We supply a large manufacturer of very small ready-to-fly model planes, and they want a micro digital servo to move the control surfaces. They'll take about 200,000 a year. We have price talks with them every year, so it has to go together quickly, with no shimming or filing on the line. We're a small plastics moulder with hand assembly benches. We can hold teeth, seats and shaft centres to 0.02 mm in steel trimmed after first shots. Everything else is 0.1 mm.

Their airframe is fixed. It has a 14 × 6.5 mm cut-out and two 1 mm screws, 17.6 mm apart, in line with its long side. There's 12 mm behind the mounting face and 9 mm in front of it, to the end of the shaft. Their horns have a 2.9 mm spline with 24 teeth and a 1 mm screw. The receiver has a three-way PicoBlade header at 1.25 mm pitch, gives 3.7 to 5 V, and sends the usual 1 to 2 ms pulses. Keep the servo under 2 g, not counting the wires of its lead.

On 5 V it must give 16.7 mN·m at the shaft for a second at a time, and draw no more than 1.75 W. Unloaded, it should turn 60° in 0.06 s. We need at least 50° each side of centre, and less than 2° of slop at the horn. Surfaces get jammed in the grass with the power on, on days of 40 °C, and that mustn't burn it out. People also pull the plug out by the wires, so a tug mustn't reach the solder joints.

# The design

**What the cut-out leaves inside**

The 6.5 mm width rules everything. With labels on both sides and some room to pass, the body can be 6.2 mm wide. Walls of 0.5 mm leave 5.2 mm inside. A 6 mm motor is out, so I take a coreless one of 4 × 8 mm, with 0.17 mN·m at stall and 44,000 rpm free on 3.7 V.

The worst load is a stalled surface: 16.7 mN·m at the shaft. If a greased plastic train passes 75%, the ratio must be 16.7 / (0.17 × 0.75) = 131. At that ratio the shaft's free speed is 44,000 × 6 / 131 = 2,015° a second, so 60° takes 0.03 s plus the time to accelerate.

**Motor beside the sensor, gears above both**

Stacking the motor under the position sensor would make a shorter body. Floor, motor, sensor and deck then take 0.5 + 0.1 + 8 + 2.2 + 0.5 = 11.3 mm, and gears and shaft another 9.7 mm. That is 21.0 mm, all the height there is, before any screw head. The motor's shaft would also have to pass the sensor.

Side by side, the 4.0 mm motor and the 4.8 mm potentiometer fit into 12.5 mm of inside length, with the gear pin's seat between them. The control board lies under the potentiometer, beside the motor. The body is 13.5 × 6.2 × 16 mm.

**131:1 on two axes**

Three stages would need about 5.1:1 each, or 41 teeth against 8. At module 0.2 such a wheel is over 8 mm across, in a 5.2 mm room. At module 0.12 it fits, but teeth of that size in the last mesh would have only 60% of the strength on the same face, which plastic can't spare at this load. Four stages do it: 9:40 at module 0.12, 9:32 at 0.15, and 8:23 twice at 0.2.

An axis for each gear would put the output 2.94 + 3 × 3.075 = 12.2 mm from the motor, too far for this case. So the compound gears alternate between a 0.6 mm steel pin and the potentiometer's own 0.65 mm shaft. The largest wheel is 5.0 mm across.

The last mesh carries 16.7 / 2.28 = 7.3 N. It gets the widest face, 2.6 mm, and the gear before it 1.2 mm. I estimate at most 37 MPa in the nylon teeth, which yield at 45, and 45 MPa in the acetal output, which yields at 65. Both yield sooner when warm, so their strength at 40 °C has to be worked out before release.

Brass would be stronger, but the gears hold about 110 mm³. That is 0.9 g in brass against 0.15 g in plastic, and the servo would weigh 2.5 g. The three compound gears are nylon, which fills their thin hubs on our presses. The motor pinion and the output gear are acetal.

**Slop and end play without shims**

Play in the early meshes is divided by the stages after them, so the last mesh matters most. Its backlash is 0.05 modules, or 0.01 mm, which is 0.25° at the output. Gears have 0.02 mm of play on their shafts, and the output's 3.0 mm journal has 0.03 mm in the top cover. I estimate 1.4° in all.

Each gear stack has 0.2 mm of end play, enough to take up its four heights at 0.02 mm each. At 0.1 mm each they could add up to 0.4 mm. A push on the spline goes through the second gear's hub into a crescent on the deck. The output's socket is 0.3 mm deeper than the sensor shaft reaches, so a push can't land on the shaft's end. The sensor feels at most the grip of the socket's ribs, about 10 N.

**Three mouldings, located by the gear pin**

The middle case takes motor and potentiometer from below and gears from above, so the case splits at 4.1 and 10.3 mm from the base. All three mouldings are black nylon, since ABS doesn't fill 0.5 mm walls on our presses. The ears belong to the top cover. Their flat underside is its parting plane and the mounting face.

The top cover holds the pin's upper end and the output's bearing, so one moulding sets the centres of the last mesh. It still has to line up with the pin and the sensor's shaft below. Three close round fits would bind when centres are 0.02 mm out. Each fit therefore has one job: the gear pin centres the cover, a peg in a slot that points at the pin stops it turning, and a second peg in a looser hole guides it on.

Two 0.8 mm screws in opposite corners clamp the stack. One runs down through the top cover into the bottom cover, the other up into the top cover. They form their own threads, 2.7 mm long in the bottom cover and about 2 mm in the top cover.

**Holding a stall without burning**

On 5 V the motor would give 0.17 × 5 / 3.7 = 0.23 mN·m. That would take the nylon teeth from 37 to about 50 MPa, past yield. The controller therefore measures the supply and caps the motor's mean voltage at 3.9 V. Through 14 ohms that is 0.28 A and 1.1 W.

After 2 s it must fold back to 0.12 A, or 0.12² × 14 = 0.2 W in the winding; that isn't in the model yet. The bridge is pulsed at 250 kHz, so that the winding's own inductance smooths the current.

The potentiometer covers 220° and is read in 1,024 steps of 0.21°. Commands move the output 60° each way. A lug on it meets hard stops at 70°. At stall torque the lug presses with 16.7 / 1.73 = 9.7 N on about 0.28 mm², or 35 MPa.

**How the pieces are made**

At 200,000 a year all case pieces and gears are injection moulded. The top cover has a two-plate mould, gated at the tip of an ear. The other seven have three-plate moulds with pin gates, each placed where its mark is hidden, sunk or clear of running faces. Ground pins form the bores and seats.

The gear pin is cut from ground, hardened wire and tumbled. The board has four layers, 0.4 mm thick in all. Labels are die-cut PET film. Motor, potentiometer, screws, plug, contacts and grease are bought.

**Lead and tug**

Three 0.55 mm wires run as a ribbon from the plug through a 2 × 2 mm notch in the bottom cover. Behind it, a bead of adhesive 3 mm wide grips the ribbon. It can't pass the notch, so the case takes the pull. Two fine wires join motor and board.

**Order of assembly and service**

1. Press the pinion on the motor, then motor and potentiometer into the middle case from below. Crush ribs grip both.
2. Feed the lead's bare ends through the bottom cover. Solder lead and motor wires to the board, lay the board over the potentiometer's legs and solder them. Cure the bead.
3. Press in the gear pin, grease, and stack the three gears. Centre the sensor and press on the output gear.
4. Fit both covers, drive the screws and stick on the labels.
5. At the last test, teach the controller its clock error and the sensor's centre.

Every case piece and gear goes in straight from above or below. For access to the gears, both screws come out and the labels are cut.

**Check against the brief**

- Cut-out 14 × 6.5 mm: met. The servo is 13.88 mm over the bulge at the lead and the base screw's head, and 6.36 mm over the labels, or 13.98 and 6.46 mm if the mouldings come out 0.1 mm large. The bulge is on one side, so the servo goes in slightly off centre.
- Depth and height: met. It is 10.65 mm of 12 to the base screw's head and 8.0 mm of 9 to the shaft's tip.
- Mounting screws and plug: met, with 1.3 mm holes 17.6 mm apart and a three-way PicoBlade plug.
- Horn: to be tested on one of theirs. Spline and screw suit it, but its arm sweeps over one case screw's head. Standing on the cover, that head would reach 0.3 mm above the start of the spline, and an arm level with the foot of its hub would hit. So the head is sunk by its whole 0.6 mm, which leaves it flush with the top and 0.3 mm below the start of the spline.
- Supply of 3.7 to 5 V and 1 to 2 ms pulses: to be tested on the receiver.
- Mass under 2 g: met, at 1.7 g without the lead's wires.
- 16.7 mN·m on 5 V: to be tested. The train's 75% is an estimate and leaves hardly any margin, and on 3.7 V the torque is lower. A second's stall puts 1.1 J into 0.08 g of copper: about 35 °C hotter, which costs 12% of the torque. So the controller must hold the current, not the voltage.
- 60° in 0.06 s: to be tested; estimate 0.04 s.
- Travel of 50° each way: met, with 60°.
- Slop under 2°: to be tested; estimate 1.4°. Teeth 0.02 mm thin on both gears of the last mesh add 0.04 / 2.28, or 1.0°, which would miss it.
- 1.75 W: to be tested. A stall takes 1.1 W in the motor, or 1.25 W at the same current once the winding is 35 °C hotter. With the bridge's losses I allow 0.35 A on 5 V, which is just the limit.
- Jammed at 40 °C: to be tested. I expect the motor's can to settle at 80 to 90 °C. The winding gets hotter, and its limit is needed from the motor's maker.
- Tug on the lead: to be tested.
- No shimming or filing: not shown. The stack heights must be trimmed to 0.02 mm, where we count on 0.1 mm today, and the last mesh's teeth held closer than our 0.02 mm, as their backlash is 0.01 mm. Trial shots must show that we can do both. Soldering the wires remains hand work, and the assembly time is still to be tested.

The weak spots are my own trades, and stay open. After 2 s of load the torque falls to less than half; the buyer has to be asked if that will do. The motor pinion's bore is stretched 4% on its shaft, where acetal may creep or crack, so it needs a lighter press on a knurled shaft. Nothing is sealed, and the grease port in the top is open; it needs a plug.

design.py (build123d, millimetres) builds the pieces and their assembly, and ends with product, the parts list, where each made piece names the folder of its shop programs. Its other words: bodies: what moves as one, the first standing still; joins: how the copies of a body hold; joints: a tree, each at 0 in the pose drawn; couples: gears, screws, belts and cables; cables: drawn only; order: each copy with the way it comes from, and how far; show: about six seconds of the product at work; part_of: the larger machine; in_place: wound, tied or threaded where it sits; yearly: how many are made in a year; spec: the ratings, loads, sizes and flows of such a product; drives: what moves each axis; tools: tool points with their payload. Part 1 of 2:

FILE: design.py
"""Ultra-micro digital servo, 1.7 g, with its lead and 1.25 mm plug.

The servo's pieces share one frame: X along the ears toward the output end, Y through the thin side, Z from the base to the spline.
"""
import math
from collections import namedtuple

from build123d import *


CASE_L, CASE_W, CASE_H = 13.5, 6.2, 16.0
CASE_R, EDGE_R, DRAFT = 0.4, 0.3, 0.5
WALL, ROOM_R, FLOOR_R = 0.5, 0.2, 0.15
ROOM_L, ROOM_W = CASE_L - 2 * WALL, CASE_W - 2 * WALL
LOW_SEAM, HIGH_SEAM = 4.1, 10.3
CORNER_X, CORNER_Y = 6.0, 2.3
TOP_SCREW_AT, BASE_SCREW_AT = (CORNER_X, -CORNER_Y), (-CORNER_X, CORNER_Y)
PEGS_AT = [(CORNER_X, CORNER_Y), (-CORNER_X, -CORNER_Y)]  # the gear pin centres the top cover; the first peg guides it on, and the second clocks it in a slot
LOW_PEG_AT = PEGS_AT[1]  # with the tongues, it locates the bottom cover
PEG_D, PEG_H, PEG_HOLE_DEPTH = 0.7, 1.0, 3.5  # the holes also core the corner columns
PEG_SLOT_L, SLOT_CORING_D = 0.95, 0.6  # the slot points at the gear pin, and the column is cored on above it
COLUMN = 1.55  # side of the corner columns, from the outside
GATE_D, DIMPLE_DEPTH = 0.5, 0.2
GEAR_GATE_D, GATE_WELL_D, GATE_WELL_DEPTH, GATE_WELL_AT = 0.3, 0.7, 0.1, (0, 1.55)  # a wheel's gate mark is sunk

# Fits: bores and seats are formed by ground pins to +0.01, and the output's journal by a ground bush to -0.02. Teeth, ribs, pegs, centres and the four heights of each gear stack are
# micro-moulded to 0.02, in steel that is trimmed after first shots; all else to 0.1. Sizes in PA6 hold as conditioned.
SNUG, PLAY, CLEAR, LEAD_IN = 0.02, 0.05, 0.1, 0.1
END_PLAY = 0.2  # of each gear stack, 0.12 to 0.28 at the limits
SEAT_RIBS, SEAT_RIB_R, SEAT_CRUSH = 6, 0.25, 0.045  # crush ribs that grip motor and potentiometer
BORE_RIBS, BORE_RIB_R, BORE_CRUSH = 6, 0.08, 0.02  # crush ribs that take the play off the sensor shaft; they slip at about 10 N, half of what holds the potentiometer
SHAFT_PRESS = 0.02  # of the motor's shaft in its pinion and of the gear pin in the deck

# Bottom cover
BULGE_W, BULGE_H = 3.6, 0.3
NOTCH_W, NOTCH_H, NOTCH_X = 2.0, 2.0, 6.05
BASE_DIMPLE_D, BASE_DIMPLE_X = 1.3, 3.9
SPOTFACE_D, SPOTFACE_DEPTH = 1.9, 0.25

# Top cover; the ears fit an airframe cut-out of 14 x 6.5
EAR_T, EAR_W, EAR_SPAN, EAR_ROOT_R = 0.8, 5.3, 20.6, 0.2
EAR_END_R, EAR_CORNER_R = 3.3, 1.0
EAR_HOLE_D, EAR_HOLE_PITCH = 1.3, 17.6
CREASE_X, CREASE_W, CREASE_DEPTH = 0.1, 0.6, 0.15
NOSE_RUN, NOSE_DROP, NOSE_R = 0.9, 1.3, 2.0
FACET_RUN, FACET_DROP, FACET_INSET = 0.8, 1.3, 0.7
POST, POST_R = 1.4, 0.5
PORT_D, PORT_AT = 1.2, (-0.95, -0.7)
TOP_DIMPLE_D, TOP_DIMPLE_AT = 1.9, (-2.5, 0.8)
BORE_CHAMFER = 0.15
ROOF_Z = CASE_H - WALL

# Coreless motor 4 x 8
MOTOR_D, MOTOR_L, MOTOR_CAP_L, MOTOR_CAN_T = 4.0, 8.0, 1.2, 0.2
MOTOR_SHAFT_D, MOTOR_SHAFT_L = 0.5, 1.0
MAGNET_D, MAGNET_L, WINDING_D, WINDING_T, WINDING_L = 2.6, 4.6, 3.4, 0.3, 5.6
MOTOR_FRONT_T, COMMUTATOR_T = 0.6, 0.5
MOTOR_Z = WALL + CLEAR + MOTOR_L  # the floor keeps it from backing out of mesh
TERMINAL_D, TERMINAL_X, TERMINAL_PITCH = 0.4, 1.2, 2.4

# Gear train: 9:40, 9:32, 8:23, 8:23, which is 131:1, greased; all four meshes are profile-shifted.
# Contact ratios are 1.35, 1.37, 1.33 and 1.33, and 1.06 or more with every play taken up and the centres 0.02 wide.
# At the peak torque the last mesh carries 7.3 N. At those limits nylon teeth see 37 MPa at most and yield at 45; the acetal output sees 45 and yields at 65.
# With the motor held, the output has 1.4 degrees of lost motion
PIN_CENTRES, MOTOR_CENTRES = 3.075, 2.94
Mesh = namedtuple("Mesh", "pinion wheel module angle centres pinion_addendum wheel_addendum pinion_thickness backlash")  # the last four in modules
MOTOR_MESH = Mesh(9, 40, 0.12, 22.5, MOTOR_CENTRES, 1.4, 0.6, 2.0, 0.12)
FAST_MESH = Mesh(9, 32, 0.15, 22.5, PIN_CENTRES, 1.3, 0.7, 1.85, 0.1)
SLOW_MESH = Mesh(8, 23, 0.2, 25, PIN_CENTRES, 1.25, 0.65, 1.9, 0.05)
TIP_CLEARANCE = 0.2  # in modules
OUTPUT_X = 3.6
PIN_X = OUTPUT_X - PIN_CENTRES
MOTOR_X = PIN_X - MOTOR_CENTRES
GEAR_1_FACE, GEAR_2_FACE, GEAR_3_FACE, OUTPUT_FACE = 0.5, 0.55, 1.2, 2.6
GEAR_GAP, TOOTH_CHAMFER = 0.25, 0.2  # the gap between the wheels takes the end play
THRUST_D, THRUST_H = 1.4, 0.2
DECK_Z = MOTOR_Z
GEAR_1_Z = DECK_Z + THRUST_H
GEAR_2_Z = GEAR_1_Z + GEAR_1_FACE + GEAR_GAP
GEAR_3_Z = GEAR_2_Z + GEAR_2_FACE + GEAR_GAP
OUTPUT_Z = GEAR_3_Z + GEAR_3_FACE + GEAR_GAP  # a push on the spline goes through the second gear's hub into the deck
STOP_Z = OUTPUT_Z + OUTPUT_FACE + END_PLAY  # underside of the top cover's block
PIN_D, PIN_L, PIN_CHAMFER, PIN_SEAT = 0.6, 8.5, 0.05, 0.9  # the last is its length in the top cover, which bears 11 MPa at the peak torque
PIN_Z = STOP_Z + PIN_SEAT - PIN_L
GEAR_PLAY, PIN_PLAY = 0.02, 0.01  # of the gears on their shafts, and of the pin in the top cover
MOTOR_PINION_L, MOTOR_PINION_FACE, PINION_NOSE_D, PINION_LIFT = 1.6, 1.1, 0.85, 0.15
MOTOR_PINION_Z = MOTOR_Z + PINION_LIFT
GREASE_D, GREASE_H = 4.6, 0.7

# Output: spline of 2.9 mm with 24 teeth, the horn standard of this servo class
JOURNAL_D, JOURNAL_PLAY = 3.0, 0.03
SPLINE_D, SPLINE_ROOT_D, SPLINE_TEETH, SPLINE_L, SPLINE_CHAMFER = 2.9, 2.6, 24, 1.5, 0.25
SHAFT_PROUD, TIP_D, TIP_H = 1.8, 1.6, 0.5
HORN_PILOT_D, HORN_PILOT_DEPTH = 0.8, 2.5  # for a 1 mm horn screw
SOCKET_SPARE = 0.3  # room over the sensor shaft's end and under its flat
LUG_R, LUG_ANGLE, LUG_H = 1.95, 30, 0.85
TRAVEL, HARD_STOP = 60, 70  # degrees each way
HORN_R = 8.0  # to the pushrod's hole in the horn that the user fits

# Potentiometer
POT_D, POT_H, POT_FLAT = 4.8, 2.2, 2.0
POT_BUSH_D, POT_BUSH_H, POT_ROTOR_D, POT_ROTOR_T, POT_PIVOT_L = 1.4, 0.35, 2.4, 0.6, 0.7
POT_SHAFT_D, POT_SHAFT_TOP, POT_SHAFT_FLAT = 0.65, 13.9, 0.22
POT_Z = DECK_Z - WALL
LEG_D, LEG_X, LEG_PROUD = 0.35, 5.2, 0.4

# Middle case
SEAT_Z, SEAT_END_X = POT_Z - POT_H, -5.0
HOOD_X, PINION_HOLE_D, CRESCENT_D = -2.15, 2.0, 2.8
CORING_D, CORINGS_AT = 1.2, [(0.35, -1.75), (0.35, 1.75)]
RIB_L, RIB_REACH, RIBS_X = 1.2, 0.45, (1.5, 4.8)
POT_WAY_D = POT_D + 2 * LEAD_IN  # the mouth of the potentiometer's pocket, and its way there between the ribs
TONGUE_L, TONGUE_DRAFT = 1.0, 5

# Board; every wire goes through a hole, and the rings of the three groups of holes stand 0.5 or more apart
BOARD_T, BOARD_W, BOARD_X0, BOARD_X1, BOARD_R = 0.4, 5.0, -1.1, 6.15, 0.3
BOARD_Z, BOARD_BAY_D, BOARD_CHAMFER = 4.4, 4.2, 1.15
PAD_PITCH, LEG_HOLE_D, WIRE_HOLE_D, MOTOR_HOLE_D = 1.25, 0.55, 0.4, 0.3
LEGS_AT = [(LEG_X, k * PAD_PITCH) for k in (-1, 0, 1)]
LEAD_PADS_AT = [(3.9, k * PAD_PITCH) for k in (-1, 0, 1)]
MOTOR_PADS_AT = [(-0.4, side * 1.85) for side in (-1, 1)]

# Case screws: each passes through one cover and the middle case, and forms its thread in the other cover
SCREW_D, SCREW_PITCH, TOP_SCREW_L, BASE_SCREW_L = 0.8, 0.25, 14.0, 12.0
SCREW_HEAD_D, SCREW_HEAD_H, RECESS_L, RECESS_W = 1.65, 0.6, 1.0, 0.22
TOP_SEAT_Z = CASE_H - SCREW_HEAD_H  # the top screw's head lies flush, below the start of the spline, so that the horn's arm clears it
SCREW_CLEAR_D, SCREW_PILOT_D, PILOT_SPARE = 0.9, 0.65, 0.6

# Labels, one on each broad face, across both seams
LABEL_L, LABEL_H, LABEL_R, LABEL_T, LABEL_Z = 12.6, 10.4, 0.6, 0.08, 7.3

# Plug: Molex PicoBlade 51021 pattern, three ways at 1.25 mm; it mates with a 53047 or 53048 header
PLUG_PITCH, PLUG_W, PLUG_L, PLUG_H = 1.25, 4.25, 3.9, 3.2
FLANGE_W, FLANGE_T, PLUG_CHAMFER = 5.5, 0.65, 0.25
CAVITY_W, CAVITY_H, CAVITY_L, WIRE_HEIGHT = 0.8, 1.3, 3.4, 2.1
SLIT_W, SLIT_FROM, WINDOW_FROM, WINDOW_L, PIN_SLOT_W = 0.15, 0.8, 2.4, 0.55, 0.35
CONTACT_FROM, CONTACT_T, BARB_H = 0.4, 0.12, 0.3
PLUG_AT, PLUG_TURN = (-14.8, -1.8, 0), -8

# Lead: a ribbon of three wires of 32 AWG
WIRE_D = 0.55
MOTOR_WIRE_D, MOTOR_WIRE_BEND_R = 0.25, 0.9
WIRE_PITCH = WIRE_D + 0.01
WIRE_FINISHES = ["#8a5a4e plastic", "#e23a2c plastic", "#f9a825 plastic"]  # ground, supply, signal
ANCHOR_D, ANCHOR_L = 1.6, 3.0  # a stop on the lead, too large for the notch, so that the case takes a pull
ANCHOR_X, ANCHOR_Z = ROOM_L / 2 - PLAY - ANCHOR_D / 2, WALL + ANCHOR_D / 2
LEAD_SLANT = 56  # through the stop and the notch
# x, y, z on the bench, and the ribbon's lean from upright
LEAD_RUN = [(9.6, -1.5, 3.2, 5), (12.1, -4.6, 3.0, -5), (14.0, -9.0, 2.8, -10), (15.6, -15.2, 2.4, -5), (17.1, -22.0, 2.0, 15),
            (17.5, -28.4, 1.6, 25), (16.5, -34.1, 1.3, -20), (14.7, -38.7, 1.0, -45), (12.3, -41.2, 1.0, -10), (9.0, -42.4, 1.0, 35),
            (4.0, -42.4, 1.0, 60), (-1.0, -42.2, 1.0, 25), (-5.3, -41.4, 1.0, -20), (-9.0, -39.1, 1.0, -20), (-12.0, -35.1, 1.0, 35),
            (-13.5, -30.4, 1.0, 75), (-14.6, -23.5, 1.0, 85), (-15.6, -17.8, 1.2, 80), (-15.7, -13.7, 1.4, 65), (-15.2, -9.9, 1.6, 10),
            (-14.5, -5.8, 1.9, -40)]

SERVO = Location((0, 0, CASE_W / 2 + LABEL_T), (-90, 0, 0))
PLUG = Location(PLUG_AT, (0, 0, PLUG_TURN))
ON_BASE = (Align.CENTER, Align.CENTER, Align.MIN)
HANGING = (Align.CENTER, Align.CENTER, Align.MAX)
SLOPE = math.tan(math.radians(DRAFT))


def polar(radius, degrees):
    return radius * math.cos(math.radians(degrees)), radius * math.sin(math.radians(degrees))


def level(z):
    return Plane.XY.offset(z)


def involute(angle):
    return math.tan(angle) - angle


def tip_radii(mesh):
    return mesh.module * (mesh.pinion / 2 + mesh.pinion_addendum), mesh.module * (mesh.wheel / 2 + mesh.wheel_addendum)


def gear_outline(mesh, teeth, tip_r, mate_tip_r, thickness, turn):
    """Involute teeth with fully rounded roots, the first on +X before the turn; the thickness is in modules."""
    alpha = math.radians(mesh.angle)
    base_r = mesh.module * teeth / 2 * math.cos(alpha)
    root_r = mesh.centres - mate_tip_r - TIP_CLEARANCE * mesh.module

    def pressure(radius):
        return math.acos(min(1, base_r / radius))

    def half_angle(radius):
        return math.degrees(thickness / teeth + involute(alpha) - involute(pressure(radius)))

    # the root's round meets both flanks on a tangent
    fillet_r = root_r
    for _ in range(5):
        gap = math.radians(180 / teeth - half_angle(fillet_r))
        fillet_r = root_r / math.cos(gap) + fillet_r * math.tan(gap) * math.tan((math.pi / 2 - pressure(fillet_r) - gap) / 2)
    foot_r = max(base_r, fillet_r)
    flank = [foot_r + (tip_r - foot_r) * k / 4 for k in range(5)]

    with BuildSketch() as outline:
        with BuildLine():
            for k in range(teeth):
                middle = turn + 360 * k / teeth
                for side in (-1, 1):
                    points = [polar(r, middle + side * half_angle(r)) for r in flank]
                    if foot_r > fillet_r:
                        Line(polar(fillet_r, middle + side * half_angle(foot_r)), points[0])
                        ThreePointArc(*points[:3])
                        ThreePointArc(*points[2:])
                    else:
                        ThreePointArc(*points[::2])
                Line(polar(tip_r, middle - half_angle(tip_r)), polar(tip_r, middle + half_angle(tip_r)))
                ThreePointArc(polar(fillet_r, middle + half_angle(foot_r)), polar(root_r, middle + 180 / teeth),
                              polar(fillet_r, middle + 360 / teeth - half_angle(foot_r)))
        make_face()
    return outline.sketch


def wheel_outline(mesh, toward):
    """A wheel stands with a gap toward its pinion, in that direction."""
    (pinion_r, wheel_r), teeth, alpha = tip_radii(mesh), mesh.pinion + mesh.wheel, math.radians(mesh.angle)
    working = math.acos(mesh.module * teeth / 2 * math.cos(alpha) / mesh.centres)
    thickness = math.pi - mesh.pinion_thickness - mesh.backlash + teeth * (involute(working) - involute(alpha))
    return gear_outline(mesh, mesh.wheel, wheel_r, pinion_r, thickness, toward + 180 / mesh.wheel)


def end_chamfer(radius, size):
    """The ring that chamfers the teeth of that tip radius, where they end at z = 0."""
    with BuildPart() as ring:
        with BuildSketch(Plane.XZ):
            Polygon((radius - size, 0), (radius + size, -2 * size), (radius + size, 0), align=None)
        revolve(axis=Axis.Z)
    return ring.part


def pinion_teeth(mesh, height, toward):
    """A pinion stands with a tooth toward its wheel; its end is chamfered, for the wheel to slide into mesh."""
    pinion_r, wheel_r = tip_radii(mesh)
    outline = gear_outline(mesh, mesh.pinion, pinion_r, wheel_r, mesh.pinion_thickness, toward)
    ring = end_chamfer(pinion_r, TOOTH_CHAMFER)
    with BuildPart() as pinion:
        extrude(outline, amount=height, dir=(0, 0, 1))
        with Locations((0, 0, height)):
            add(ring, mode=Mode.SUBTRACT)
    return pinion.part


def gate_well():
    with BuildPart() as well:
        with Locations(GATE_WELL_AT):
            Cone(GATE_WELL_D / 2, GATE_WELL_D / 2 - GATE_WELL_DEPTH, GATE_WELL_DEPTH, align=ON_BASE)
    return well.part


def flatted_round(d, flat):
    """A circle with a flat at that distance from its centre, on the -X side."""
    with BuildSketch() as outline:
        Circle(d / 2)
        with Locations((-flat - d / 2, 0)):
            Rectangle(d, d, mode=Mode.SUBTRACT)
    return outline.sketch


def ribbed_hole(d, play, ribs, rib_r, crush, flat=None):
    """The hole for a round of that size: clear of it all round, but for ribs that it crushes as it goes in. One rib faces the flat."""
    with BuildSketch() as outline:
        if flat:
            add(flatted_round(d + play, flat + SNUG / 2))
        else:
            Circle((d + play) / 2)
        with PolarLocations(d / 2 - crush + rib_r, ribs):
            Circle(rib_r, mode=Mode.SUBTRACT)
    return outline.sketch


def sector(radius, angle):
    """A sector that lies evenly about -X."""
    with BuildSketch() as outline:
        with BuildLine():
            Polyline(polar(radius, 180 - angle / 2), (0, 0), polar(radius, 180 + angle / 2))
            ThreePointArc(polar(radius, 180 + angle / 2), (-radius, 0), polar(radius, 180 - angle / 2))
        make_face()
    return outline.sketch


def arc_radius(width, height):
    return (width ** 2 / 4 + height ** 2) / (2 * height)


def room_outline(columns_at, end_x=ROOM_L / 2):
    """The inside of the case, with a column in each corner that is named by its screw or peg."""
    with BuildSketch() as outline:
        with Locations(((end_x - ROOM_L / 2) / 2, 0)):
            Rectangle(end_x + ROOM_L / 2, ROOM_W)
        with Locations(*[(math.copysign(CASE_L / 2, x), math.copysign(CASE_W / 2, y)) for x, y in columns_at]):
            Rectangle(2 * COLUMN, 2 * COLUMN, mode=Mode.SUBTRACT)
        fillet(outline.vertices(), ROOM_R)
    return outline.sketch


def gear_room_outline():
    """The room for the gears at the upper seam, round at the output end."""
    room = room_outline([BASE_SCREW_AT, PEGS_AT[1]], OUTPUT_X + 2 * ROOM_R)
    with BuildSketch() as outline:
        add(room)
        with Locations((OUTPUT_X, 0)):
            Rectangle(ROOM_W, 2 * ROOM_W, align=(Align.MIN, Align.CENTER), mode=Mode.SUBTRACT)
            Circle(ROOM_W / 2)
    return outline.sketch


def seat(d, depth, way):
    """A blind hole with a lead-in, from z = 0 upward (way 1) or downward (way -1)."""
    with BuildPart() as hole:
        with BuildSketch(Plane.XZ):
            Polygon((0, 0), (d / 2 + LEAD_IN, 0), (d / 2, way * LEAD_IN), (d / 2, way * depth), (0, way * depth), align=None)
        revolve(axis=Axis.Z)
    return hole.part


def peg():
    with BuildPart() as post:
        Cylinder(PEG_D / 2, PEG_H, align=ON_BASE)
        chamfer(post.edges().sort_by(Axis.Z)[-1], LEAD_IN)
    return post.part


def peg_slot():
    """A blind slot along X with a lead-in, from z = 0 upward, close on its peg from side to side only."""
    with BuildPart() as slot:
        with BuildSketch():
            SlotOverall(PEG_SLOT_L, PEG_D + SNUG)
        extrude(amount=PEG_H + CLEAR)
        with BuildSketch():
            SlotOverall(PEG_SLOT_L + 2 * LEAD_IN, PEG_D + SNUG + 2 * LEAD_IN)
        extrude(amount=LEAD_IN, taper=45)
    return slot.part


def rib_outlines(length, outer_y):
    """Four ribs on the broad walls, under and over the margins of the board."""
    inner_y = ROOM_W / 2 - RIB_REACH
    with BuildSketch() as outlines:
        with Locations(*[(x, side * (inner_y + outer_y) / 2) for x in RIBS_X for side in (-1, 1)]):
            Rectangle(length, outer_y - inner_y)
    return outlines.sketch


def lead_notch():
    """The way out for the lead, through the base corner of the output end."""
    with BuildPart() as notch:
        with Locations((NOTCH_X, 0, 0)):
            Box(CASE_L / 2 + 2 * BULGE_H - NOTCH_X, NOTCH_W, NOTCH_H, align=(Align.MIN, Align.CENTER, Align.MIN))
    return notch.part


def make_bottom_cover():
    bulge_r = arc_radius(BULGE_W, BULGE_H)
    with BuildPart() as cover:
        # the output end bulges over the lead's notch
        with BuildSketch(level(LOW_SEAM)):
            with Locations((CASE_L / 2 + BULGE_H - bulge_r, 0)):
                Circle(bulge_r)
            Rectangle(CASE_L, 2 * CASE_L, mode=Mode.SUBTRACT)
            RectangleRounded(CASE_L, CASE_W, CASE_R)
        extrude(amount=-LOW_SEAM, taper=DRAFT)
        fillet(cover.edges().group_by(Axis.Z)[0], EDGE_R)
        with BuildSketch(level(LOW_SEAM)):
            add(room_outline([BASE_SCREW_AT, TOP_SCREW_AT, LOW_PEG_AT]))
        extrude(amount=WALL - LOW_SEAM, taper=DRAFT, mode=Mode.SUBTRACT)
        fillet(cover.edges().filter_by_position(Axis.Z, WALL - PLAY, WALL + PLAY), FLOOR_R)
        # ribs that rise into the middle case as tongues and bear on the board, which backs the potentiometer by its legs
        with BuildSketch(level(LOW_SEAM)):
            add(rib_outlines(RIB_L, (ROOM_W + WALL) / 2))
        extrude(amount=WALL - LOW_SEAM, taper=-DRAFT)
        with BuildSketch(level(LOW_SEAM)):
            add(rib_outlines(TONGUE_L, ROOM_W / 2 - PLAY))
        extrude(amount=BOARD_Z - LOW_SEAM, taper=TONGUE_DRAFT)
        # peg, and pilot hole of the top screw
        with Locations((*LOW_PEG_AT, LOW_SEAM)):
            add(peg())
        with Locations((*TOP_SCREW_AT, LOW_SEAM)):
            add(seat(SCREW_PILOT_D, TOP_SCREW_L - (TOP_SEAT_Z - LOW_SEAM) + PILOT_SPARE, -1), mode=Mode.SUBTRACT)
        add(lead_notch(), mode=Mode.SUBTRACT)
        # the base screw's hole, and the corner that is sunk for its head
        with Locations(BASE_SCREW_AT):
            Cylinder(SCREW_CLEAR_D / 2, LOW_SEAM, align=ON_BASE, mode=Mode.SUBTRACT)
        with BuildSketch():
            with Locations((BASE_SCREW_AT[0] - SPOTFACE_D / 2, BASE_SCREW_AT[1] + SPOTFACE_D / 2)):
                RectangleRounded(2 * SPOTFACE_D, 2 * SPOTFACE_D, SPOTFACE_D / 2)
        extrude(amount=SPOTFACE_DEPTH, mode=Mode.SUBTRACT)
        # sunk gate, with a pad behind it that keeps the wall
        with Locations((BASE_DIMPLE_X, 0, WALL)):
            Cone(BASE_DIMPLE_D / 2 + WALL, BASE_DIMPLE_D / 2, DIMPLE_DEPTH, align=ON_BASE)
        with Locations((BASE_DIMPLE_X, 0, 0)):
            Cone(BASE_DIMPLE_D / 2, BASE_DIMPLE_D / 2 - LEAD_IN, DIMPLE_DEPTH, align=ON_BASE, mode=Mode.SUBTRACT)
            Cylinder(GATE_D / 2, DIMPLE_DEPTH, align=ON_BASE)
    return cover.part


def make_middle_case():
    motor_seat = ribbed_hole(MOTOR_D, PLAY, SEAT_RIBS, SEAT_RIB_R, SEAT_CRUSH)
    pot_pocket = ribbed_hole(POT_D, PLAY, SEAT_RIBS, SEAT_RIB_R, SEAT_CRUSH, POT_FLAT)
    with BuildPart() as case:
        with BuildSketch(level(LOW_SEAM)):
            RectangleRounded(CASE_L, CASE_W, CASE_R)
        extrude(amount=HIGH_SEAM - LOW_SEAM, taper=DRAFT)
        # sunk deck for the gears
        with BuildSketch(level(HIGH_SEAM)):
            add(gear_room_outline())
        extrude(amount=DECK_Z - HIGH_SEAM, taper=DRAFT, mode=Mode.SUBTRACT)
        fillet(case.edges().filter_by_position(Axis.Z, DECK_Z - PLAY, DECK_Z + PLAY), FLOOR_R)
        # hood against which the motor stops, clear of gear 1
        with Locations((HOOD_X, 0, DECK_Z)):
            Box(HOOD_X + (CASE_L - WALL) / 2, CASE_W - WALL, WALL, align=(Align.MAX, Align.CENTER, Align.MIN))
        # room for the board, and coring at the motor end
        with BuildSketch(level(LOW_SEAM)):
            add(room_outline([BASE_SCREW_AT, LOW_PEG_AT]))
        extrude(amount=SEAT_Z - LOW_SEAM, taper=DRAFT, mode=Mode.SUBTRACT)
        with BuildSketch(level(SEAT_Z)):
            with Locations(((SEAT_END_X - ROOM_L / 2 + PLAY) / 2, 0)):
                RectangleRounded(SEAT_END_X + ROOM_L / 2 - PLAY, CASE_W - 2 * COLUMN - 2 * PLAY, ROOM_R)
        extrude(amount=DECK_Z - SEAT_Z, taper=DRAFT, mode=Mode.SUBTRACT)
        # ribs against which the board lies, relieved where the potentiometer passes
        with BuildSketch(level(SEAT_Z)):
            add(rib_outlines(RIB_L, (ROOM_W + WALL) / 2))
            with Locations((OUTPUT_X, 0)):
                Circle(POT_WAY_D / 2, mode=Mode.SUBTRACT)
        extrude(amount=BOARD_Z + BOARD_T - SEAT_Z, taper=DRAFT)
        # motor seat and the pinion's hole in the hood
        with BuildSketch(level(SEAT_Z)):
            with Locations((MOTOR_X, 0)):
                add(motor_seat)
        extrude(amount=MOTOR_Z - SEAT_Z, mode=Mode.SUBTRACT)
        with Locations((MOTOR_X, 0, SEAT_Z)):
            Cone(MOTOR_D / 2 + LEAD_IN, MOTOR_D / 2 - LEAD_IN, 4 * LEAD_IN, align=ON_BASE, mode=Mode.SUBTRACT)
            Cylinder(PINION_HOLE_D / 2, DECK_Z + WALL - SEAT_Z, align=ON_BASE, mode=Mode.SUBTRACT)
        # potentiometer pocket, keyed by a flat
        with BuildSketch(level(SEAT_Z)):
            with Locations((OUTPUT_X, 0)):
                add(pot_pocket)
        extrude(amount=POT_Z - SEAT_Z, mode=Mode.SUBTRACT)
        with Locations((OUTPUT_X, 0, SEAT_Z)):
            Cone(POT_WAY_D / 2, POT_FLAT - LEAD_IN, POT_H / 4, align=ON_BASE, mode=Mode.SUBTRACT)
        # thrust crescent under gear 2 and the output: it reaches past their axis, and clears gear 1
        with BuildSketch(level(DECK_Z)):
            with Locations((OUTPUT_X, 0)):
                Circle(CRESCENT_D / 2)
            with Locations((PIN_X, 0)):
                Circle(ROOM_W / 2, mode=Mode.SUBTRACT)
        extrude(amount=GEAR_2_Z - DECK_Z)
        with Locations((OUTPUT_X, 0, POT_Z)):
            add(seat(POT_BUSH_D + SNUG, GEAR_2_Z - POT_Z, 1), mode=Mode.SUBTRACT)
        # thrust boss and seat of the gear pin
        with Locations((PIN_X, 0, DECK_Z)):
            Cylinder(THRUST_D / 2, THRUST_H, align=ON_BASE)
        with Locations((PIN_X, 0, GEAR_1_Z)):
            add(seat(PIN_D - SHAFT_PRESS, GEAR_1_Z - PIN_Z, -1), mode=Mode.SUBTRACT)
        # coring between motor and potentiometer
        with BuildSketch(level(HIGH_SEAM)):
            with Locations(*CORINGS_AT):
                Circle(CORING_D / 2)
        extrude(amount=SEAT_Z + WALL - HIGH_SEAM, taper=2 * DRAFT, mode=Mode.SUBTRACT)
        # pegs for the top cover, the hole for the bottom cover's peg, and the ways of both screws
        with Locations(*[(x, y, HIGH_SEAM) for x, y in PEGS_AT]):
            add(peg())
        with Locations((*LOW_PEG_AT, LOW_SEAM)):
            add(seat(PEG_D + SNUG, PEG_HOLE_DEPTH, 1), mode=Mode.SUBTRACT)
        with Locations((*TOP_SCREW_AT, LOW_SEAM), (*BASE_SCREW_AT, LOW_SEAM)):
            Cylinder(SCREW_CLEAR_D / 2, HIGH_SEAM - LOW_SEAM, align=ON_BASE, mode=Mode.SUBTRACT)
    return case.part


def facet_plane(side):
    """The wedge-shaped facet along one broad side of the output end, facing outward."""
    start = Vector(CREASE_X + CREASE_W / 2, side * CASE_W / 2, CASE_H - EDGE_R)
    low = Vector(CASE_L / 2, side * CASE_W / 2, CASE_H - FACET_DROP)
    high = Vector(CASE_L / 2 - FACET_RUN, side * (CASE_W / 2 - FACET_INSET), CASE_H)
    return Plane(start, z_dir=(low - start).cross(high - start) * -side)


def gear_room():
    """The inside of the top cover."""
    with BuildPart() as room:
        with BuildSketch(level(HIGH_SEAM)):
            add(gear_room_outline())
        extrude(amount=ROOF_Z - HIGH_SEAM, taper=DRAFT)
        nose = Plane((-ROOM_L / 2, 0, CASE_H - NOSE_DROP - 2 * CLEAR), z_dir=(-NOSE_DROP, 0, NOSE_RUN))
        split(bisect_by=nose, keep=Keep.BOTTOM)
        # block that holds the pin's seat and the stops; the lug's groove lies on the side that the tooth force leaves unloaded
        with Locations((PIN_X - THRUST_D / 2 - CLEAR, 0, STOP_Z)):
            Box(CASE_L, CASE_W, CASE_H - STOP_Z, align=(Align.MIN, Align.CENTER, Align.MIN), mode=Mode.SUBTRACT)
        with BuildSketch(level(STOP_Z)):
            with Locations((OUTPUT_X, 0)):
                add(sector(LUG_R + CLEAR, 2 * HARD_STOP + LUG_ANGLE))
        extrude(amount=ROOF_Z - STOP_Z)
    return room.part


def make_top_cover():
    crease_r = arc_radius(CREASE_W, CREASE_DEPTH)
    with BuildPart() as cover:
        with BuildSketch(level(HIGH_SEAM)):
            RectangleRounded(CASE_L, CASE_W, CASE_R)
        extrude(amount=CASE_H - HIGH_SEAM, taper=DRAFT)
        fillet(cover.edges().group_by(Axis.Z)[-1], EDGE_R)
        # nose that blends into the motor end, and the crease across the top
        with BuildSketch(Plane.XZ) as relief:
            end_x, foot_z = -CASE_L / 2, CASE_H - NOSE_DROP
            Polygon((end_x + NOSE_RUN, CASE_H), (end_x - WALL, CASE_H), (end_x - WALL, foot_z - NOSE_R), (end_x, foot_z - NOSE_R), (end_x, foot_z), align=None)
            fillet(relief.vertices().sort_by_distance((end_x, foot_z, 0))[0], NOSE_R)
            with Locations((CREASE_X, CASE_H - CREASE_DEPTH + crease_r)):
                Circle(crease_r)
        extrude(amount=CASE_W, both=True, mode=Mode.SUBTRACT)
        # chamfer and facets at the output end
        split(bisect_by=Plane((CASE_L / 2, 0, CASE_H - FACET_DROP), z_dir=(FACET_DROP, 0, FACET_RUN)), keep=Keep.BOTTOM)
        for side in (-1, 1):
            split(bisect_by=facet_plane(side), keep=Keep.BOTTOM)
        # post under the screw's head
        with BuildSketch(level(CASE_H)):
            with Locations(TOP_SCREW_AT):
                RectangleRounded(POST, POST, POST_R)
        extrude(amount=-2 * FACET_DROP)
        # the corner that is sunk for the head
        with BuildSketch(level(CASE_H)):
            with Locations((TOP_SCREW_AT[0] + SPOTFACE_D / 2, TOP_SCREW_AT[1] - SPOTFACE_D / 2)):
                RectangleRounded(2 * SPOTFACE_D, 2 * SPOTFACE_D, SPOTFACE_D / 2)
        extrude(amount=TOP_SEAT_Z - CASE_H, mode=Mode.SUBTRACT)
        # ears, with a fillet at the root
        with BuildSketch(level(HIGH_SEAM)) as ears:
            SlotOverall(EAR_SPAN, 2 * EAR_END_R)
            Rectangle(2 * EAR_SPAN, EAR_W, mode=Mode.INTERSECT)
            fillet([v for v in ears.vertices() if abs(v.Y) > EAR_W / 4], EAR_CORNER_R)
            with GridLocations(EAR_HOLE_PITCH, 0, 2, 1):
                Circle(EAR_HOLE_D / 2, mode=Mode.SUBTRACT)
        extrude(amount=EAR_T)
        root_x, root_z = CASE_L / 2 - EAR_T * SLOPE, HIGH_SEAM + EAR_T
        with BuildSketch(Plane.XZ):
            with Locations((0, root_z)):
                Rectangle(2 * (root_x + EAR_ROOT_R), EAR_ROOT_R, align=(Align.CENTER, Align.MIN))
            with Locations(*[(side * (root_x + EAR_ROOT_R), root_z + EAR_ROOT_R) for side in (-1, 1)]):
                Circle(EAR_ROOT_R, mode=Mode.SUBTRACT)
        extrude(amount=EAR_W / 2, both=True)
        add(gear_room(), mode=Mode.SUBTRACT)
        # bearing of the output, grease port, screw hole
        with Locations((OUTPUT_X, 0, STOP_Z)):
            add(seat(JOURNAL_D + JOURNAL_PLAY, CASE_H - STOP_Z, 1), mode=Mode.SUBTRACT)
        with Locations((OUTPUT_X, 0, CASE_H)):
            Cone(JOURNAL_D / 2 - BORE_CHAMFER, JOURNAL_D / 2 + BORE_CHAMFER, 2 * BORE_CHAMFER, align=HANGING, mode=Mode.SUBTRACT)
        with Locations((*PORT_AT, STOP_Z)):
            Cylinder(PORT_D / 2, CASE_H - STOP_Z, align=ON_BASE, mode=Mode.SUBTRACT)
        with Locations((*TOP_SCREW_AT, HIGH_SEAM)):
            Cylinder(SCREW_CLEAR_D / 2, CASE_H - HIGH_SEAM, align=ON_BASE, mode=Mode.SUBTRACT)
        # seats of the gear pin and the pegs, and the pilot hole of the base screw
        with Locations((PIN_X, 0, STOP_Z)):
            add(seat(PIN_D + PIN_PLAY, PIN_SEAT + CLEAR, 1), mode=Mode.SUBTRACT)
        with Locations((*PEGS_AT[0], HIGH_SEAM)):
            add(seat(PEG_D + CLEAR, PEG_HOLE_DEPTH, 1), mode=Mode.SUBTRACT)
        with Locations(Plane((*PEGS_AT[1], HIGH_SEAM), x_dir=Vector(PIN_X, 0) - Vector(PEGS_AT[1]), z_dir=(0, 0, 1))):
            add(peg_slot(), mode=Mode.SUBTRACT)
            Cylinder(SLOT_CORING_D / 2, PEG_HOLE_DEPTH, align=ON_BASE, mode=Mode.SUBTRACT)
        with Locations((*BASE_SCREW_AT, HIGH_SEAM)):
            add(seat(SCREW_PILOT_D, BASE_SCREW_L - (HIGH_SEAM - SPOTFACE_DEPTH) + PILOT_SPARE, 1), mode=Mode.SUBTRACT)
        # dimple with its nib, and a pad behind it that keeps the wall
        with Locations((*TOP_DIMPLE_AT, ROOF_Z)):
            Cone(TOP_DIMPLE_D / 2, TOP_DIMPLE_D / 2 + ROOM_R, DIMPLE_DEPTH, align=HANGING)
        with Locations((*TOP_DIMPLE_AT, CASE_H)):
            Cone(TOP_DIMPLE_D / 2 - LEAD_IN, TOP_DIMPLE_D / 2, DIMPLE_DEPTH, align=HANGING, mode=Mode.SUBTRACT)
            Cylinder(GATE_D / 2, DIMPLE_DEPTH, align=HANGING)
    return cover.part


def compound_gear(wheel, face, pinion, height, shaft_d):
    """A wheel with its pinion on top, free on a shaft."""
    with BuildPart() as gear:
        extrude(wheel, amount=face, dir=(0, 0, 1))
        add(pinion)
        add(seat(shaft_d + GEAR_PLAY, height, 1), mode=Mode.SUBTRACT)
        add(gate_well(), mode=Mode.SUBTRACT)
    return gear.part


def make_gear_1():
    height = GEAR_3_Z - GEAR_1_Z
    return compound_gear(wheel_outline(MOTOR_MESH, 180), GEAR_1_FACE, pinion_teeth(FAST_MESH, height, 0), height, PIN_D)


def make_gear_2():
    height = OUTPUT_Z - GEAR_2_Z
    return compound_gear(wheel_outline(FAST_MESH, 180), GEAR_2_FACE, pinion_teeth(SLOW_MESH, height, 180), height, POT_SHAFT_D)


def make_gear_3():
    height = STOP_Z - END_PLAY - GEAR_3_Z
    return compound_gear(wheel_outline(SLOW_MESH, 0), GEAR_3_FACE, pinion_teeth(SLOW_MESH, height, 0), height, PIN_D)


def make_motor_pinion():
    """Its bore is blind, and the shaft's end stops on the floor; the solid nose takes the gate and the press tool."""
    teeth = pinion_teeth(MOTOR_MESH, MOTOR_PINION_FACE, 0)
    with BuildPart() as pinion:
        add(teeth)
        Cylinder(PINION_NOSE_D / 2, MOTOR_PINION_L, align=ON_BASE)
        add(seat(MOTOR_SHAFT_D - SHAFT_PRESS, MOTOR_SHAFT_L - PINION_LIFT, 1), mode=Mode.SUBTRACT)
    return pinion.part


def make_output_gear():
    top_z, shaft_z = CASE_H + SHAFT_PROUD - OUTPUT_Z, POT_SHAFT_TOP - OUTPUT_Z
    wheel, socket = wheel_outline(SLOW_MESH, 180), ribbed_hole(POT_SHAFT_D, SNUG, BORE_RIBS, BORE_RIB_R, BORE_CRUSH, POT_SHAFT_FLAT)
    with BuildPart() as gear:
        extrude(wheel, amount=OUTPUT_FACE, dir=(0, 0, 1))
        # stop lug
        with BuildSketch(level(OUTPUT_FACE)):
            add(sector(LUG_R, LUG_ANGLE))
        extrude(amount=LUG_H)
        Cylinder(JOURNAL_D / 2, top_z - SPLINE_L, align=ON_BASE)
        with BuildSketch(level(top_z - SPLINE_L)):
            step, mean_r = 180 / SPLINE_TEETH, (SPLINE_D + SPLINE_ROOT_D) / 4
            with BuildLine():
                for k, d in enumerate([SPLINE_D, SPLINE_ROOT_D] * SPLINE_TEETH):
                    ThreePointArc(polar(mean_r, (k - 0.5) * step), polar(d / 2, k * step), polar(mean_r, (k + 0.5) * step))
            make_face()
        extrude(amount=SPLINE_L)
        with Locations((0, 0, top_z)):
            add(end_chamfer(SPLINE_D / 2, SPLINE_CHAMFER), mode=Mode.SUBTRACT)
            Cone(TIP_D / 2, TIP_D / 2 - LEAD_IN, TIP_H, align=ON_BASE)
        with Locations((0, 0, top_z + TIP_H)):
            Cylinder(HORN_PILOT_D / 2, HORN_PILOT_DEPTH, align=HANGING, mode=Mode.SUBTRACT)
        # socket for the sensor shaft, keyed by its flat, and deeper than the shaft reaches, so that thrust passes the sensor by
        extrude(socket, amount=shaft_z + SOCKET_SPARE, dir=(0, 0, 1), mode=Mode.SUBTRACT)
        Cone(POT_SHAFT_D / 2 + LEAD_IN, POT_SHAFT_FLAT - PLAY, 3 * LEAD_IN, align=ON_BASE, mode=Mode.SUBTRACT)
        add(gate_well(), mode=Mode.SUBTRACT)
    return gear.part


def make_board():
    with BuildPart() as board:
        with BuildSketch() as outline:
            with Locations(((BOARD_X0 + BOARD_X1) / 2, 0)):
                Rectangle(BOARD_X1 - BOARD_X0, BOARD_W)
            by_screw, *corners = outline.vertices().sort_by_distance((*TOP_SCREW_AT, 0))
            fillet(corners, BOARD_R)
            chamfer(outline.vertices().sort_by_distance(by_screw)[0], BOARD_CHAMFER)
            with Locations((MOTOR_X, 0)):
                Circle(BOARD_BAY_D / 2, mode=Mode.SUBTRACT)
            for places, d in ((LEGS_AT, LEG_HOLE_D), (LEAD_PADS_AT, WIRE_HOLE_D), (MOTOR_PADS_AT, MOTOR_HOLE_D)):
                with Locations(*places):
                    Circle(d / 2, mode=Mode.SUBTRACT)
        extrude(amount=BOARD_T)
    return board.part


def make_lead_anchor():
    """A bead of adhesive, cured in a form round the ribbon, which runs along Z."""
    with BuildPart() as bead:
        Cylinder(ANCHOR_D / 2, ANCHOR_L, rotation=(90, 0, 0))
        fillet(bead.edges().filter_by(GeomType.CIRCLE), ROOM_R)
        with BuildSketch():
            SlotOverall(3 * WIRE_PITCH, WIRE_PITCH, rotation=90)
        extrude(amount=ANCHOR_D, both=True, mode=Mode.SUBTRACT)
    return bead.part


def make_grease():
    """The surplus that lies on the deck round the crescent; the films on teeth, pin, sensor shaft and journal aren't drawn"""
    with BuildPart() as grease:
        with BuildSketch():
            Circle(GREASE_D / 2)
            Circle(CRESCENT_D / 2, mode=Mode.SUBTRACT)
            Rectangle(GREASE_D, GREASE_D, align=(Align.MAX, Align.CENTER), mode=Mode.SUBTRACT)
        extrude(amount=GREASE_H)
        fillet(grease.edges().group_by(Axis.Z)[-1], EDGE_R)
    return grease.part


def make_label():
    with BuildPart() as label:
        with BuildSketch():
            RectangleRounded(LABEL_L, LABEL_H, LABEL_R)
        extrude(amount=LABEL_T)
    return label.part


def make_motor_stator():
    """Can and central magnet; the front face lies at z = 0."""
    with BuildPart() as stator:
        Cylinder(MOTOR_D / 2, MOTOR_L - MOTOR_CAP_L, align=HANGING)
        chamfer(stator.edges().sort_by(Axis.Z)[-1], LEAD_IN)
        with Locations((0, 0, -MOTOR_FRONT_T)):
            Cylinder(MOTOR_D / 2 - MOTOR_CAN_T, MOTOR_L, align=HANGING, mode=Mode.SUBTRACT)
            Cylinder(MAGNET_D / 2, MAGNET_L, align=HANGING)
        Cylinder((MOTOR_SHAFT_D + SNUG) / 2, MOTOR_FRONT_T + MAGNET_L, align=HANGING, mode=Mode.SUBTRACT)
    return stator.part

def make_motor_cap():
    """Brush holder, with a pocket in its side for each lead; the tail face lies at z = 0."""
    with BuildPart() as cap:
        Cylinder(MOTOR_D / 2 - PLAY, MOTOR_CAP_L, align=ON_BASE)
        chamfer(cap.edges().sort_by(Axis.Z)[0], LEAD_IN)
        with BuildSketch(Plane.YZ.offset(TERMINAL_X)):
            with Locations(*[(side * TERMINAL_PITCH / 2, MOTOR_CAP_L / 2) for side in (-1, 1)]):
                Circle(TERMINAL_D / 2)
        extrude(amount=MOTOR_D / 2, mode=Mode.SUBTRACT)
    return cap.part


def make_motor_rotor():
    """Shaft, commutator plate and cup winding."""
    with BuildPart() as rotor:
        with Locations((0, 0, PLAY + MOTOR_CAP_L - MOTOR_L)):
            Cylinder(WINDING_D / 2, WINDING_L, align=ON_BASE)
            with Locations((0, 0, COMMUTATOR_T)):
                Cylinder(WINDING_D / 2 - WINDING_T, WINDING_L, align=ON_BASE, mode=Mode.SUBTRACT)
            Cylinder(MOTOR_SHAFT_D / 2, MOTOR_L - MOTOR_CAP_L - PLAY + MOTOR_SHAFT_L, align=ON_BASE)
        chamfer(rotor.edges().sort_by(Axis.Z)[-1], PLAY)
    return rotor.part


def make_pot_body():
    """Housing with its track, bush, pivot seat and three legs; the face that meets the deck lies at z = 0."""
    outline = flatted_round(POT_D, POT_FLAT)
    with BuildPart() as body:
        extrude(outline, amount=POT_H, dir=(0, 0, -1))
        Cylinder(POT_BUSH_D / 2, POT_BUSH_H, align=ON_BASE)
        chamfer(body.edges().sort_by(Axis.Z)[-1], LEAD_IN)
        with Locations(*[(x - OUTPUT_X, y, -POT_H) for x, y in LEGS_AT]):
            Cylinder(LEG_D / 2, POT_Z - POT_H - BOARD_Z + LEG_PROUD, align=HANGING)
        chamfer(body.edges().group_by(Axis.Z)[0], LEAD_IN)
        with Locations((0, 0, -POT_H / 2)):
            Cylinder(POT_ROTOR_D / 2 + CLEAR, POT_ROTOR_T + 2 * CLEAR, mode=Mode.SUBTRACT)
        with Locations((0, 0, -POT_H / 2 - POT_PIVOT_L)):
            Cylinder((POT_SHAFT_D + GEAR_PLAY) / 2, 2 * POT_H, align=ON_BASE, mode=Mode.SUBTRACT)
    return body.part


def make_pot_shaft():
    """Wiper carrier and shaft, with a flat for the output gear; it stands on its lower end, which keeps the carrier off the track."""
    foot_z = -POT_H / 2 - POT_PIVOT_L
    with BuildPart() as shaft:
        with Locations((0, 0, foot_z)):
            Cylinder(POT_SHAFT_D / 2, POT_SHAFT_TOP - POT_Z - foot_z, align=ON_BASE)
        chamfer(shaft.edges().sort_by(Axis.Z)[-1], LEAD_IN + PLAY)
        with Locations((-POT_SHAFT_FLAT, 0, OUTPUT_Z - SOCKET_SPARE - POT_Z)):
            Box(POT_SHAFT_D, POT_SHAFT_D, POT_SHAFT_TOP - POT_Z, align=(Align.MAX, Align.CENTER, Align.MIN), mode=Mode.SUBTRACT)
        with Locations((0, 0, -POT_H / 2)):
            Cylinder(POT_ROTOR_D / 2, POT_ROTOR_T)
    return shaft.part


def make_gear_pin():
    with BuildPart() as pin:
        Cylinder(PIN_D / 2, PIN_L, align=ON_BASE)
        chamfer(pin.edges().filter_by(GeomType.CIRCLE), PIN_CHAMFER)
    return pin.part


def case_screw(length):
    with BuildPart() as screw:
        Cylinder(SCREW_HEAD_D / 2, SCREW_HEAD_H, align=ON_BASE)
        fillet(screw.edges().sort_by(Axis.Z)[-1], 0.7 * SCREW_HEAD_H)
        Cylinder(SCREW_D / 2, length, align=HANGING)
        chamfer(screw.edges().sort_by(Axis.Z)[0], SCREW_PITCH / 2)
        for plane in (Plane.XZ, Plane.YZ):
            with BuildSketch(plane):
                with Locations((0, SCREW_HEAD_H)):
                    Trapezoid(RECESS_L, 0.75 * SCREW_HEAD_H, 50, rotation=180, align=(Align.CENTER, Align.MIN))
            extrude(amount=RECESS_W / 2, both=True, mode=Mode.SUBTRACT)
    return screw.part


def make_top_screw():
    return case_screw(TOP_SCREW_L)


def make_base_screw():
    return case_screw(BASE_SCREW_L)


def make_plug_housing():
    """The wires enter at y = 0 and the plug mates toward +Y."""
    ways = [(k * PLUG_PITCH, 0) for k in (-1, 0, 1)]
    from_rear = (Align.CENTER, Align.MIN)
    with BuildPart() as housing:
        with BuildSketch() as plan:
            Rectangle(PLUG_W, PLUG_L, align=from_rear)
            chamfer(plan.vertices().group_by(Axis.Y)[-1], PLUG_CHAMFER / 2)
            RectangleRounded(FLANGE_W, FLANGE_T, PLUG_CHAMFER / 2, align=from_rear)
        extrude(amount=PLUG_H)
        with BuildSketch(level(WIRE_HEIGHT)):
            with Locations(*ways):
                Rectangle(CAVITY_W, CAVITY_L, align=from_rear)
                Rectangle(PIN_SLOT_W, PLUG_L, align=from_rear)
        extrude(amount=CAVITY_H / 2, both=True, mode=Mode.SUBTRACT)
        # each contact's latch tongue, between two slits, and the window in front of it
        with BuildSketch(level(WIRE_HEIGHT)):
            with Locations(*ways):
                with Locations((0, WINDOW_FROM)):
                    Rectangle(CAVITY_W, WINDOW_L, align=from_rear)
                    Rectangle(PIN_SLOT_W, CAVITY_L - WINDOW_FROM, align=from_rear)
                with Locations(*[(side * (CAVITY_W - SLIT_W) / 2, SLIT_FROM) for side in (-1, 1)]):
                    Rectangle(SLIT_W, WINDOW_FROM - SLIT_FROM, align=from_rear)
        extrude(amount=PLUG_H, mode=Mode.SUBTRACT)
    return housing.part


def make_plug_contact():
    """Crimp barrel, spring box and barb, about the wire's axis."""
    wide, high, box_from = CAVITY_W - PLAY, CAVITY_H - PLAY, WINDOW_FROM - FLANGE_T
    from_rear = (Align.CENTER, Align.MIN, Align.CENTER)
    with BuildPart() as contact:
        with BuildSketch(Plane.XZ.offset(-CONTACT_FROM)):
            Circle(wide / 2 - PLAY / 2)
            Circle(WIRE_PITCH / 2, mode=Mode.SUBTRACT)
        extrude(amount=CONTACT_FROM - box_from)
        with Locations((0, box_from, 0)):
            Box(wide, CAVITY_L - box_from, high, align=from_rear)
        with Locations((0, WINDOW_FROM + PLAY, high / 2)):
            Box(wide, WINDOW_L - 2 * PLAY, BARB_H, align=(Align.CENTER, Align.MIN, Align.MIN))
        with Locations((0, WINDOW_FROM, CONTACT_T + BARB_H / 2)):
            Box(PIN_SLOT_W, CAVITY_L, high + BARB_H, align=from_rear, mode=Mode.SUBTRACT)
    return contact.part


def point(place, *at):
    return [round(v, 3) for v in (place * Pos(*at)).position]


def way(place, *along):
    return [round(v, 3) for v in (Vector(point(place, *along)) - place.position).normalized()]


def lead_wire(k):
    """Wire k (-1 ground, 0 supply, 1 signal): from its hole, through the stop and the notch and round the loop to its contact."""
    x, y = LEAD_PADS_AT[k + 1]
    down, out = polar(1, LEAD_SLANT)
    through = [["case", point(SERVO, x, y, BOARD_Z), way(SERVO, 0, 0, -1)]]
    through += [["case", point(SERVO, ANCHOR_X + run * out, k * WIRE_PITCH, ANCHOR_Z - run * down), way(SERVO, out, 0, -down)] for run in (-ANCHOR_D / 2, ANCHOR_D)]
    middle = [Vector(point(SERVO, CASE_L / 2, 0, 0)), *[Vector(row[:3]) for row in LEAD_RUN], Vector(point(PLUG, 0, 0, WIRE_HEIGHT))]
    for before, here, after, row in zip(middle, middle[1:], middle[2:], LEAD_RUN):
        heading = ((here - before).normalized() + (after - here).normalized()).normalized()
        up, aside = polar(-k * WIRE_PITCH, row[3])
        at = here + Vector(0, 0, up) + Vector(-heading.Y, heading.X, 0).normalized() * aside
        through.append(["case", [round(v, 3) for v in at], [round(v, 3) for v in heading]])
    through += [["case", point(PLUG, -k * PLUG_PITCH, y, WIRE_HEIGHT), way(PLUG, 0, 1, 0)] for y in (0, WINDOW_FROM - FLANGE_T)]
    return {"d": WIRE_D, "finish": WIRE_FINISHES[k + 1], "through": through}


def motor_wire(k, finish):
    """From the side of the brush cap, out and up to its hole."""
    (x, y), z = MOTOR_PADS_AT[k], MOTOR_Z - MOTOR_L + MOTOR_CAP_L / 2
    side_y, bend_x = math.copysign(TERMINAL_PITCH / 2, y), MOTOR_X + MOTOR_D / 2
    along, up = (1, 0, 0), (0, 0, 1)
    route = [((MOTOR_X + TERMINAL_X, side_y, z), along), ((bend_x, side_y, z), along), ((bend_x + MOTOR_WIRE_BEND_R, side_y, z + MOTOR_WIRE_BEND_R), up), ((x, y, BOARD_Z), up)]
    return {"d": MOTOR_WIRE_D, "finish": finish, "through": [["case", point(SERVO, *at), way(SERVO, *heading)] for at, heading in route]}


if __name__ == "__main__":
    label, contact = make_label(), make_plug_contact()
    assembly = Compound(children=[
        SERVO * make_middle_case(),  # Middle case-1
        SERVO * make_top_cover(),  # Top cover-1
        SERVO * make_bottom_cover(),  # Bottom cover-1
        SERVO * Pos(MOTOR_X, 0, MOTOR_Z) * make_motor_stator(),  # Motor stator-1
        SERVO * Pos(MOTOR_X, 0, MOTOR_Z - MOTOR_L) * make_motor_cap(),  # Motor brush cap-1
        SERVO * Pos(MOTOR_X, 0, MOTOR_Z) * make_motor_rotor(),  # Motor rotor-1
        SERVO * Pos(MOTOR_X, 0, MOTOR_PINION_Z) * make_motor_pinion(),  # Motor pinion-1
        SERVO * Pos(OUTPUT_X, 0, POT_Z) * make_pot_body(),  # Potentiometer body-1
        SERVO * Pos(OUTPUT_X, 0, POT_Z) * make_pot_shaft(),  # Potentiometer shaft-1
        SERVO * Pos(PIN_X, 0, PIN_Z) * make_gear_pin(),  # Gear pin-1
        SERVO * Pos(PIN_X, 0, GEAR_1_Z) * make_gear_1(),  # First gear-1
        SERVO * Pos(OUTPUT_X, 0, GEAR_2_Z) * make_gear_2(),  # Second gear-1
        SERVO * Pos(PIN_X, 0, GEAR_3_Z) * make_gear_3(),  # Third gear-1
        SERVO * Pos(OUTPUT_X, 0, OUTPUT_Z) * make_output_gear(),  # Output gear-1
        SERVO * Pos(0, 0, BOARD_Z) * make_board(),  # Control board-1
        SERVO * Pos(ANCHOR_X, 0, ANCHOR_Z) * Rot(0, -LEAD_SLANT, 0) * make_lead_anchor(),  # Lead anchor-1
        SERVO * Pos(OUTPUT_X, 0, DECK_Z) * make_grease(),  # Gear grease-1
        SERVO * Pos(*TOP_SCREW_AT, TOP_SEAT_Z) * make_top_screw(),  # Top screw-1
        SERVO * Pos(*BASE_SCREW_AT, SPOTFACE_DEPTH) * Rot(180, 0, 0) * make_base_screw(),  # Base screw-1
        *[SERVO * Pos(0, side * CASE_W / 2, LABEL_Z) * Rot(-90 * side, 0, 0) * label for side in (-1, 1)],  # Label
        PLUG * make_plug_housing(),  # Plug housing-1
        *[PLUG * Pos(k * PLUG_PITCH, 0, WIRE_HEIGHT) * contact for k in (-1, 0, 1)],  # Plug contact
    ])

UP, DOWN = way(SERVO, 0, 0, 1), way(SERVO, 0, 0, -1)
MOTOR_RATIO, FAST_RATIO, SLOW_RATIO = (mesh.wheel / mesh.pinion for mesh in (MOTOR_MESH, FAST_MESH, SLOW_MESH))
MOTOR = "coreless DC motor 4 x 8, 3.7 to 5 V, 14 ohm, 0.17 mN m at stall and 44000 rpm free on 3.7 V"
POT = "rotary potentiometer 5 kohm linear, 4.8 mm, 220 degrees, with a long flatted 0.65 mm shaft"
PLUG_KIT = "plug 3-way 1.25 mm 1 A, Molex PicoBlade 51021-0300 with 50058 crimp contacts for 28 to 32 AWG"


def hinge(name, moves, x, z, **more):
    return {"name": name, "type": "hinge", "on": "case", "moves": moves, "at": point(SERVO, x, 0, z), "axis": UP, **more}


def screw(length, grams):
    return {"bought": f"thread-forming pan head screw {SCREW_D} x {length:g}, cross recess PH000", "finish": "nickel steel", "material": "steel", "grams": grams,
            "threads": [{"male": True, "d": SCREW_D, "pitch": -SCREW_PITCH, "from": [0, 0, 0], "to": [0, 0, -length]}]}


product = {
    "name": "Micro digital RC servo",
    "yearly": 200000,
    "pieces": {
        "Middle case": {"folder": "middle_case", "material": "PA6", "finish": "black plastic"},
        "Top cover": {"folder": "top_cover", "material": "PA6", "finish": "black plastic"},
        "Bottom cover": {"folder": "bottom_cover", "material": "PA6", "finish": "black plastic"},
        "Motor pinion": {"folder": "motor_pinion", "material": "acetal (POM)", "finish": "white plastic"},
        "First gear": {"folder": "gear_1", "material": "PA6", "finish": "white plastic"},
        "Second gear": {"folder": "gear_2", "material": "PA6", "finish": "white plastic"},
        "Third gear": {"folder": "gear_3", "material": "PA6", "finish": "white plastic"},
        "Output gear": {"folder": "output_gear", "material": "acetal (POM)", "finish": "white plastic"},
        "Gear pin": {"folder": "gear_pin", "material": "hardened shaft steel", "finish": "steel"},
        "Control board": {"folder": "board", "material": "FR4", "finish": "green plastic"},
        "Label": {"folder": "label", "material": "PET", "finish": "white plastic"},
        "Motor stator": {"bought": MOTOR, "finish": "nickel steel", "material": "steel", "grams": 0.39},
        "Motor brush cap": {"bought": MOTOR, "finish": "dark grey plastic", "material": "PBT-GF30", "grams": 0.03},
        "Motor rotor": {"bought": MOTOR, "finish": "copper", "material": "copper", "grams": 0.08},
        "Potentiometer body": {"bought": POT, "finish": "#2f8f5b plastic", "material": "PBT-GF30", "grams": 0.14},
        "Potentiometer shaft": {"bought": POT, "finish": "steel", "material": "stainless steel 420", "grams": 0.04},
        "Top screw": screw(TOP_SCREW_L, 0.05),
        "Base screw": screw(BASE_SCREW_L, 0.045),
        "Lead anchor": {"bought": "black adhesive resin, one bead", "finish": "black plastic", "material": "resin", "grams": 0.005},
        "Gear grease": {"bought": "plastic-safe silicone grease with PTFE, NLGI 1", "finish": "#efe6c8 plastic", "material": "silicone grease", "grams": 0.005},
        "Plug housing": {"bought": PLUG_KIT, "finish": "white plastic", "material": "PA6", "grams": 0.045},
        "Plug contact": {"bought": PLUG_KIT, "finish": "tin", "material": "phosphor bronze", "grams": 0.01},
    },
    "bodies": {
        "case": ["Middle case-1"],
        "output": ["Output gear-1", "Potentiometer shaft-1"],
        "third gear": ["Third gear-1"],
        "second gear": ["Second gear-1"],
        "first gear": ["First gear-1"],
        "rotor": ["Motor rotor-1", "Motor pinion-1"],
    },
    "joins": [
        ["Motor stator-1", "Middle case-1", "press"],
        ["Potentiometer body-1", "Middle case-1", "press"],
        ["Motor pinion-1", "Motor rotor-1", "press"],
        ["Output gear-1", "Potentiometer shaft-1", "press"],
        ["Control board-1", "Potentiometer body-1", "solder"],
        ["Gear pin-1", "Middle case-1", "press"],
        *[[f"Label-{n}", part, "glue"] for n in (1, 2) for part in ("Bottom cover-1", "Middle case-1", "Top cover-1")],
    ],
    "joints": [
        hinge("output", "output", OUTPUT_X, ROOF_Z, range=[-TRAVEL, TRAVEL]),
        hinge("third gear", "third gear", PIN_X, GEAR_3_Z),
        hinge("second gear", "second gear", OUTPUT_X, GEAR_2_Z),  # it runs on the potentiometer's shaft, which turns with the output
        hinge("first gear", "first gear", PIN_X, GEAR_1_Z),
        hinge("rotor", "rotor", MOTOR_X, MOTOR_Z),
    ],
    "couples": [
        {"follows": "third gear", "drive": "output", "ratio": -SLOW_RATIO, "between": ["Third gear-1", "Output gear-1"]},
        {"follows": "second gear", "drive": "third gear", "ratio": -SLOW_RATIO, "between": ["Second gear-1", "Third gear-1"]},
        {"follows": "first gear", "drive": "second gear", "ratio": -FAST_RATIO, "between": ["First gear-1", "Second gear-1"]},
        {"follows": "rotor", "drive": "first gear", "ratio": -MOTOR_RATIO, "between": ["Motor pinion-1", "First gear-1"]},
    ],
    # U1 caps the motor's mean voltage at 3.9 V on any supply, 0.28 A at stall: 0.17 mN m net x 131 at 75%, greased, is the peak. Unloaded, 60 degrees take about 0.04 s.
    # The bridge is pulsed at 250 kHz, so that the coreless winding's own inductance smooths its current.
    "drives": [{"joint": "output", "by": ["Motor stator-1", "Motor rotor-1"], "rated": 0.0147, "peak": 0.0167, "speed": 1000, "brake": False}],
    "tools": [{"on": "Output gear-1", "at": point(SERVO, OUTPUT_X + HORN_R, 0, CASE_H + SHAFT_PROUD), "payload_kg": 0.18}],
